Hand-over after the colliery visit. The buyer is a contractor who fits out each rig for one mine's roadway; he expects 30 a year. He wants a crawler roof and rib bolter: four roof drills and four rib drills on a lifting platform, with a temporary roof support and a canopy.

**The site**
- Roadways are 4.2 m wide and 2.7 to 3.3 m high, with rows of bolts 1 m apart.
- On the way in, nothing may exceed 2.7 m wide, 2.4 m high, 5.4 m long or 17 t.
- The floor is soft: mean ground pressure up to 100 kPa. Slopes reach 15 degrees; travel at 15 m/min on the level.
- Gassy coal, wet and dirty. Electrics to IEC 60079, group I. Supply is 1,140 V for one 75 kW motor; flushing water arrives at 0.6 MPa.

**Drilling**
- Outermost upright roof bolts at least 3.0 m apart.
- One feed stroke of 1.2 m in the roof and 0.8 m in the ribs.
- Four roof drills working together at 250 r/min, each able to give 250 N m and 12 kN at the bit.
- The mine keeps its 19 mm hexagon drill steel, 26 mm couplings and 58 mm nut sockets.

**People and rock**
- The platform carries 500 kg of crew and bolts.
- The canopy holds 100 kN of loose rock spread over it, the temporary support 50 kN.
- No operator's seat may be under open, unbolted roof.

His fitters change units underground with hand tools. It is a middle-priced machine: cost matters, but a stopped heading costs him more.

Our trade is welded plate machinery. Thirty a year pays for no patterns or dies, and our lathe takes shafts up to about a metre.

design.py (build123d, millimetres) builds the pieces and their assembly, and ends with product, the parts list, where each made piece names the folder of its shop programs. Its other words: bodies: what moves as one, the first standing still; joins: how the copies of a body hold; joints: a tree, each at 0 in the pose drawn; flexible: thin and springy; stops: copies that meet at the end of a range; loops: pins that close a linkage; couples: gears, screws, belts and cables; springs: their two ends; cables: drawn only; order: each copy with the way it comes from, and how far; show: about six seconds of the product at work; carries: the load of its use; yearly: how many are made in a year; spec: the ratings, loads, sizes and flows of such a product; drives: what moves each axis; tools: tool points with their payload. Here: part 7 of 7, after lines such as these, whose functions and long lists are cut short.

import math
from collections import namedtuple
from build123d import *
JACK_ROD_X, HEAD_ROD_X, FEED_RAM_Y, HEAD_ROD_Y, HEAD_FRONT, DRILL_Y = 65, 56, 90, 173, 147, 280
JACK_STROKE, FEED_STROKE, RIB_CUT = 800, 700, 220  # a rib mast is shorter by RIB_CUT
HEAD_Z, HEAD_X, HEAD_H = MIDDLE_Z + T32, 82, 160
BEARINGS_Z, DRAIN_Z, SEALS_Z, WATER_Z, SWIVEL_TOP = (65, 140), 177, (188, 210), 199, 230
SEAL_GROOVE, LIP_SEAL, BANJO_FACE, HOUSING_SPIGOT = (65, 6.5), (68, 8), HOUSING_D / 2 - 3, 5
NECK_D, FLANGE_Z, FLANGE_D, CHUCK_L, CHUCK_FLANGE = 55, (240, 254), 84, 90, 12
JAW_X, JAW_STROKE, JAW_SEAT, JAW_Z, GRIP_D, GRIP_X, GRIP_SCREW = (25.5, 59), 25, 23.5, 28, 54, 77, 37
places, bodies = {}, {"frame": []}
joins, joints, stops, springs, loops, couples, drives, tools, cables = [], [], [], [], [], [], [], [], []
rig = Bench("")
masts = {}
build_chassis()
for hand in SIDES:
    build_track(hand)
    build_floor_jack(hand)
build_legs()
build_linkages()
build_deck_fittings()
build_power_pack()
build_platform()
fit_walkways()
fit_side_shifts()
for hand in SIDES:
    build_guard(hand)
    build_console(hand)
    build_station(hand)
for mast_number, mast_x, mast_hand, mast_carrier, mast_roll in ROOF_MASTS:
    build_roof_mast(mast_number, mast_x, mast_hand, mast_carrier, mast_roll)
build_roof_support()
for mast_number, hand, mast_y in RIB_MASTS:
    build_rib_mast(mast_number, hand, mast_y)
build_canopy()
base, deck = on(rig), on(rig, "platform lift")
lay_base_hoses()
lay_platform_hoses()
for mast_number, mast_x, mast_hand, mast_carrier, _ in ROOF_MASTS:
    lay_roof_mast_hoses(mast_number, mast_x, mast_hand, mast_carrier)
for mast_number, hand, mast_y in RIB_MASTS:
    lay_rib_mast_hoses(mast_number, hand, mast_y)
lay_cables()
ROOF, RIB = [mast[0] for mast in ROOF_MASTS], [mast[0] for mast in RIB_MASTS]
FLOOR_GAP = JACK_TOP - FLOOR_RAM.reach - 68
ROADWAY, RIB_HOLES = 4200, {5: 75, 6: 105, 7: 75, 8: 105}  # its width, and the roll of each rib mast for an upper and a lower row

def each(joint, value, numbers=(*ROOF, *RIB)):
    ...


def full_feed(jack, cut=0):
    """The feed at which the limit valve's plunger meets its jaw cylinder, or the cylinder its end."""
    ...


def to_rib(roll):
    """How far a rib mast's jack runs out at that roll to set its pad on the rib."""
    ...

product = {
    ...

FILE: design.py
    "bodies": bodies,
    "joins": joins,
    "joints": joints,
    "stops": stops,
    "springs": springs,
    "loops": loops,
    "couples": couples,
    "drives": drives,
    "tools": tools,
    # Supply: 1140 V, three phases and earth, 50 A, from the inlet socket (3 x 10 mm2 and earth) to the isolator in its own chamber, and through the line bushing to the 80 A fuses, the 125 A vacuum contactor with
    # its overload and earth-leakage relay, and the 75 kW motor (47 A). The earth cores of supply and motor each go to a terminal in their chamber; a strap joins box and chassis.
    # Control: 24 V DC, 10 A, from the transformer behind the isolator through the barrier unit to the relay board, which feeds the contactor's coil (0.5 A, 2 A fuse) and three lamps (2.3 A, 4 A fuse).
    # Intrinsically safe: 12 V, 0.1 A, from the barrier unit to the methane sensor (four cores: supply and contact), the oil switch and the motor's thermostat, each on its own cable.
    # The barrier's gas relay cuts the board's 24 V, lamps included; its two other relays close the board's oil and motor inputs. The stop loop is seven flameproof buttons in series.
    # The start button latches the board's relay; any input drops it and the contactor; the pump stops, the travel brakes set and every holding valve closes.
    # Oil: 215 L/min up to 18 MPa, 185 at 21 MPa. Each drive's speed is what it has alone; masts that work together share the flow, and roof and rib masts take turns: four heads at
    # 300 r/min, feeding 2 m/min, take 212 L/min at 17 MPa with the booster, and leave 27 kW for the cooler. It goes to the main valve (tracks, floor jacks, legs, water booster), and on to
    # the two consoles (roof masts, side shifts, walkways, support, canopy) and the two rib valve banks, and back through cooler and filter. No axis has an encoder.
    # The main valve sends the highest load pressure to the pump's regulator on a line of its own. The cases of the pump and of both travel motors drain straight to the tank.
    # Pilot oil: 3.5 MPa from each console through its enable valve to the lever unit; let go, it vents, and every spool centres. Each feed's extending line runs through its limit valve.
    # Water: 30 L/min at 0.6 MPa from the mine's line through the strainer, the oil cooler and the booster to each swivel.
    "cables": cables,
    "order": rig.steps,
    "show": [
        {"move": {"left track": 80, "right track": 80, "first lift": -150, "platform lift": -200, **each("jack", -300, ROOF), "pump shaft": 720}, "seconds": 0.8},
        {"move": {"left floor jack": FLOOR_GAP, "right floor jack": FLOOR_GAP, "first lift": 0, "platform lift": 95, "support lift": 798, "canopy lift": 56, "left canopy wing": 450, "right canopy wing": 450,
                  "left side shift": 800, "right side shift": 800, "pump shaft": 1440}, "seconds": 1.1},
        {"move": {**each("roll", 12, (1, 4)), **each("jack", -52, (1, 4)), **each("roll", 6, (2, 3)), **each("tilt", -4, (2, 3)), **each("jack", -89, (2, 3)),
                  **each("left jaw", JAW_STROKE, ROOF), **each("right jaw", JAW_STROKE, ROOF), "pump shaft": 2160}, "seconds": 0.8},
        {"move": {**each("spindle", 2160, ROOF), **each("feed", full_feed(-52), (1, 4)), **each("feed", full_feed(-89), (2, 3)), "pump shaft": 3240}, "seconds": 1.2, "steady": True},
        {"move": {**each("feed", 0, ROOF), **{f"mast {k} roll": roll for k, roll in RIB_HOLES.items()}, **{f"mast {k} jack": to_rib(roll) for k, roll in RIB_HOLES.items()},
                  **each("left jaw", JAW_STROKE, RIB), **each("right jaw", JAW_STROKE, RIB), "pump shaft": 3960}, "seconds": 1},
        {"move": {**each("spindle", 1800, RIB), **{f"mast {k} feed": full_feed(to_rib(roll), RIB_CUT) for k, roll in RIB_HOLES.items()}, "pump shaft": 4680}, "seconds": 1, "steady": True},
        {"move": {**each("feed", 0, RIB), "pump shaft": 5040}, "seconds": 0.6},
    ],
    "carries": [{"on": ["Front floor-1"], "newtons": 5000}, {"on": ["Walkway-1"], "newtons": 1200}, {"on": ["Canopy roof-1"], "newtons": 100000},
                {"on": ["Support bar-1"], "newtons": 50000}, {"on": ["Chuck-4"], "newtons": 20000}, {"on": ["Roof pad-4"], "newtons": 15000}, {"on": ["Ladder rung-3"], "newtons": 1500}],
    "spec": {"volts": 1140, "watts": 75000, "grams": 15_000_000,
             "flows": [{"of": "water", "bar": 12, "bore": 5, "in": masts["mast 4"].point((0, DRILL_Y + BANJO_FACE + 10, HEAD_Z + WATER_Z)),
                        "out": masts["mast 4"].point((0, DRILL_Y, HEAD_Z + FLANGE_Z[1] + CHUCK_L - 15))}]},
}
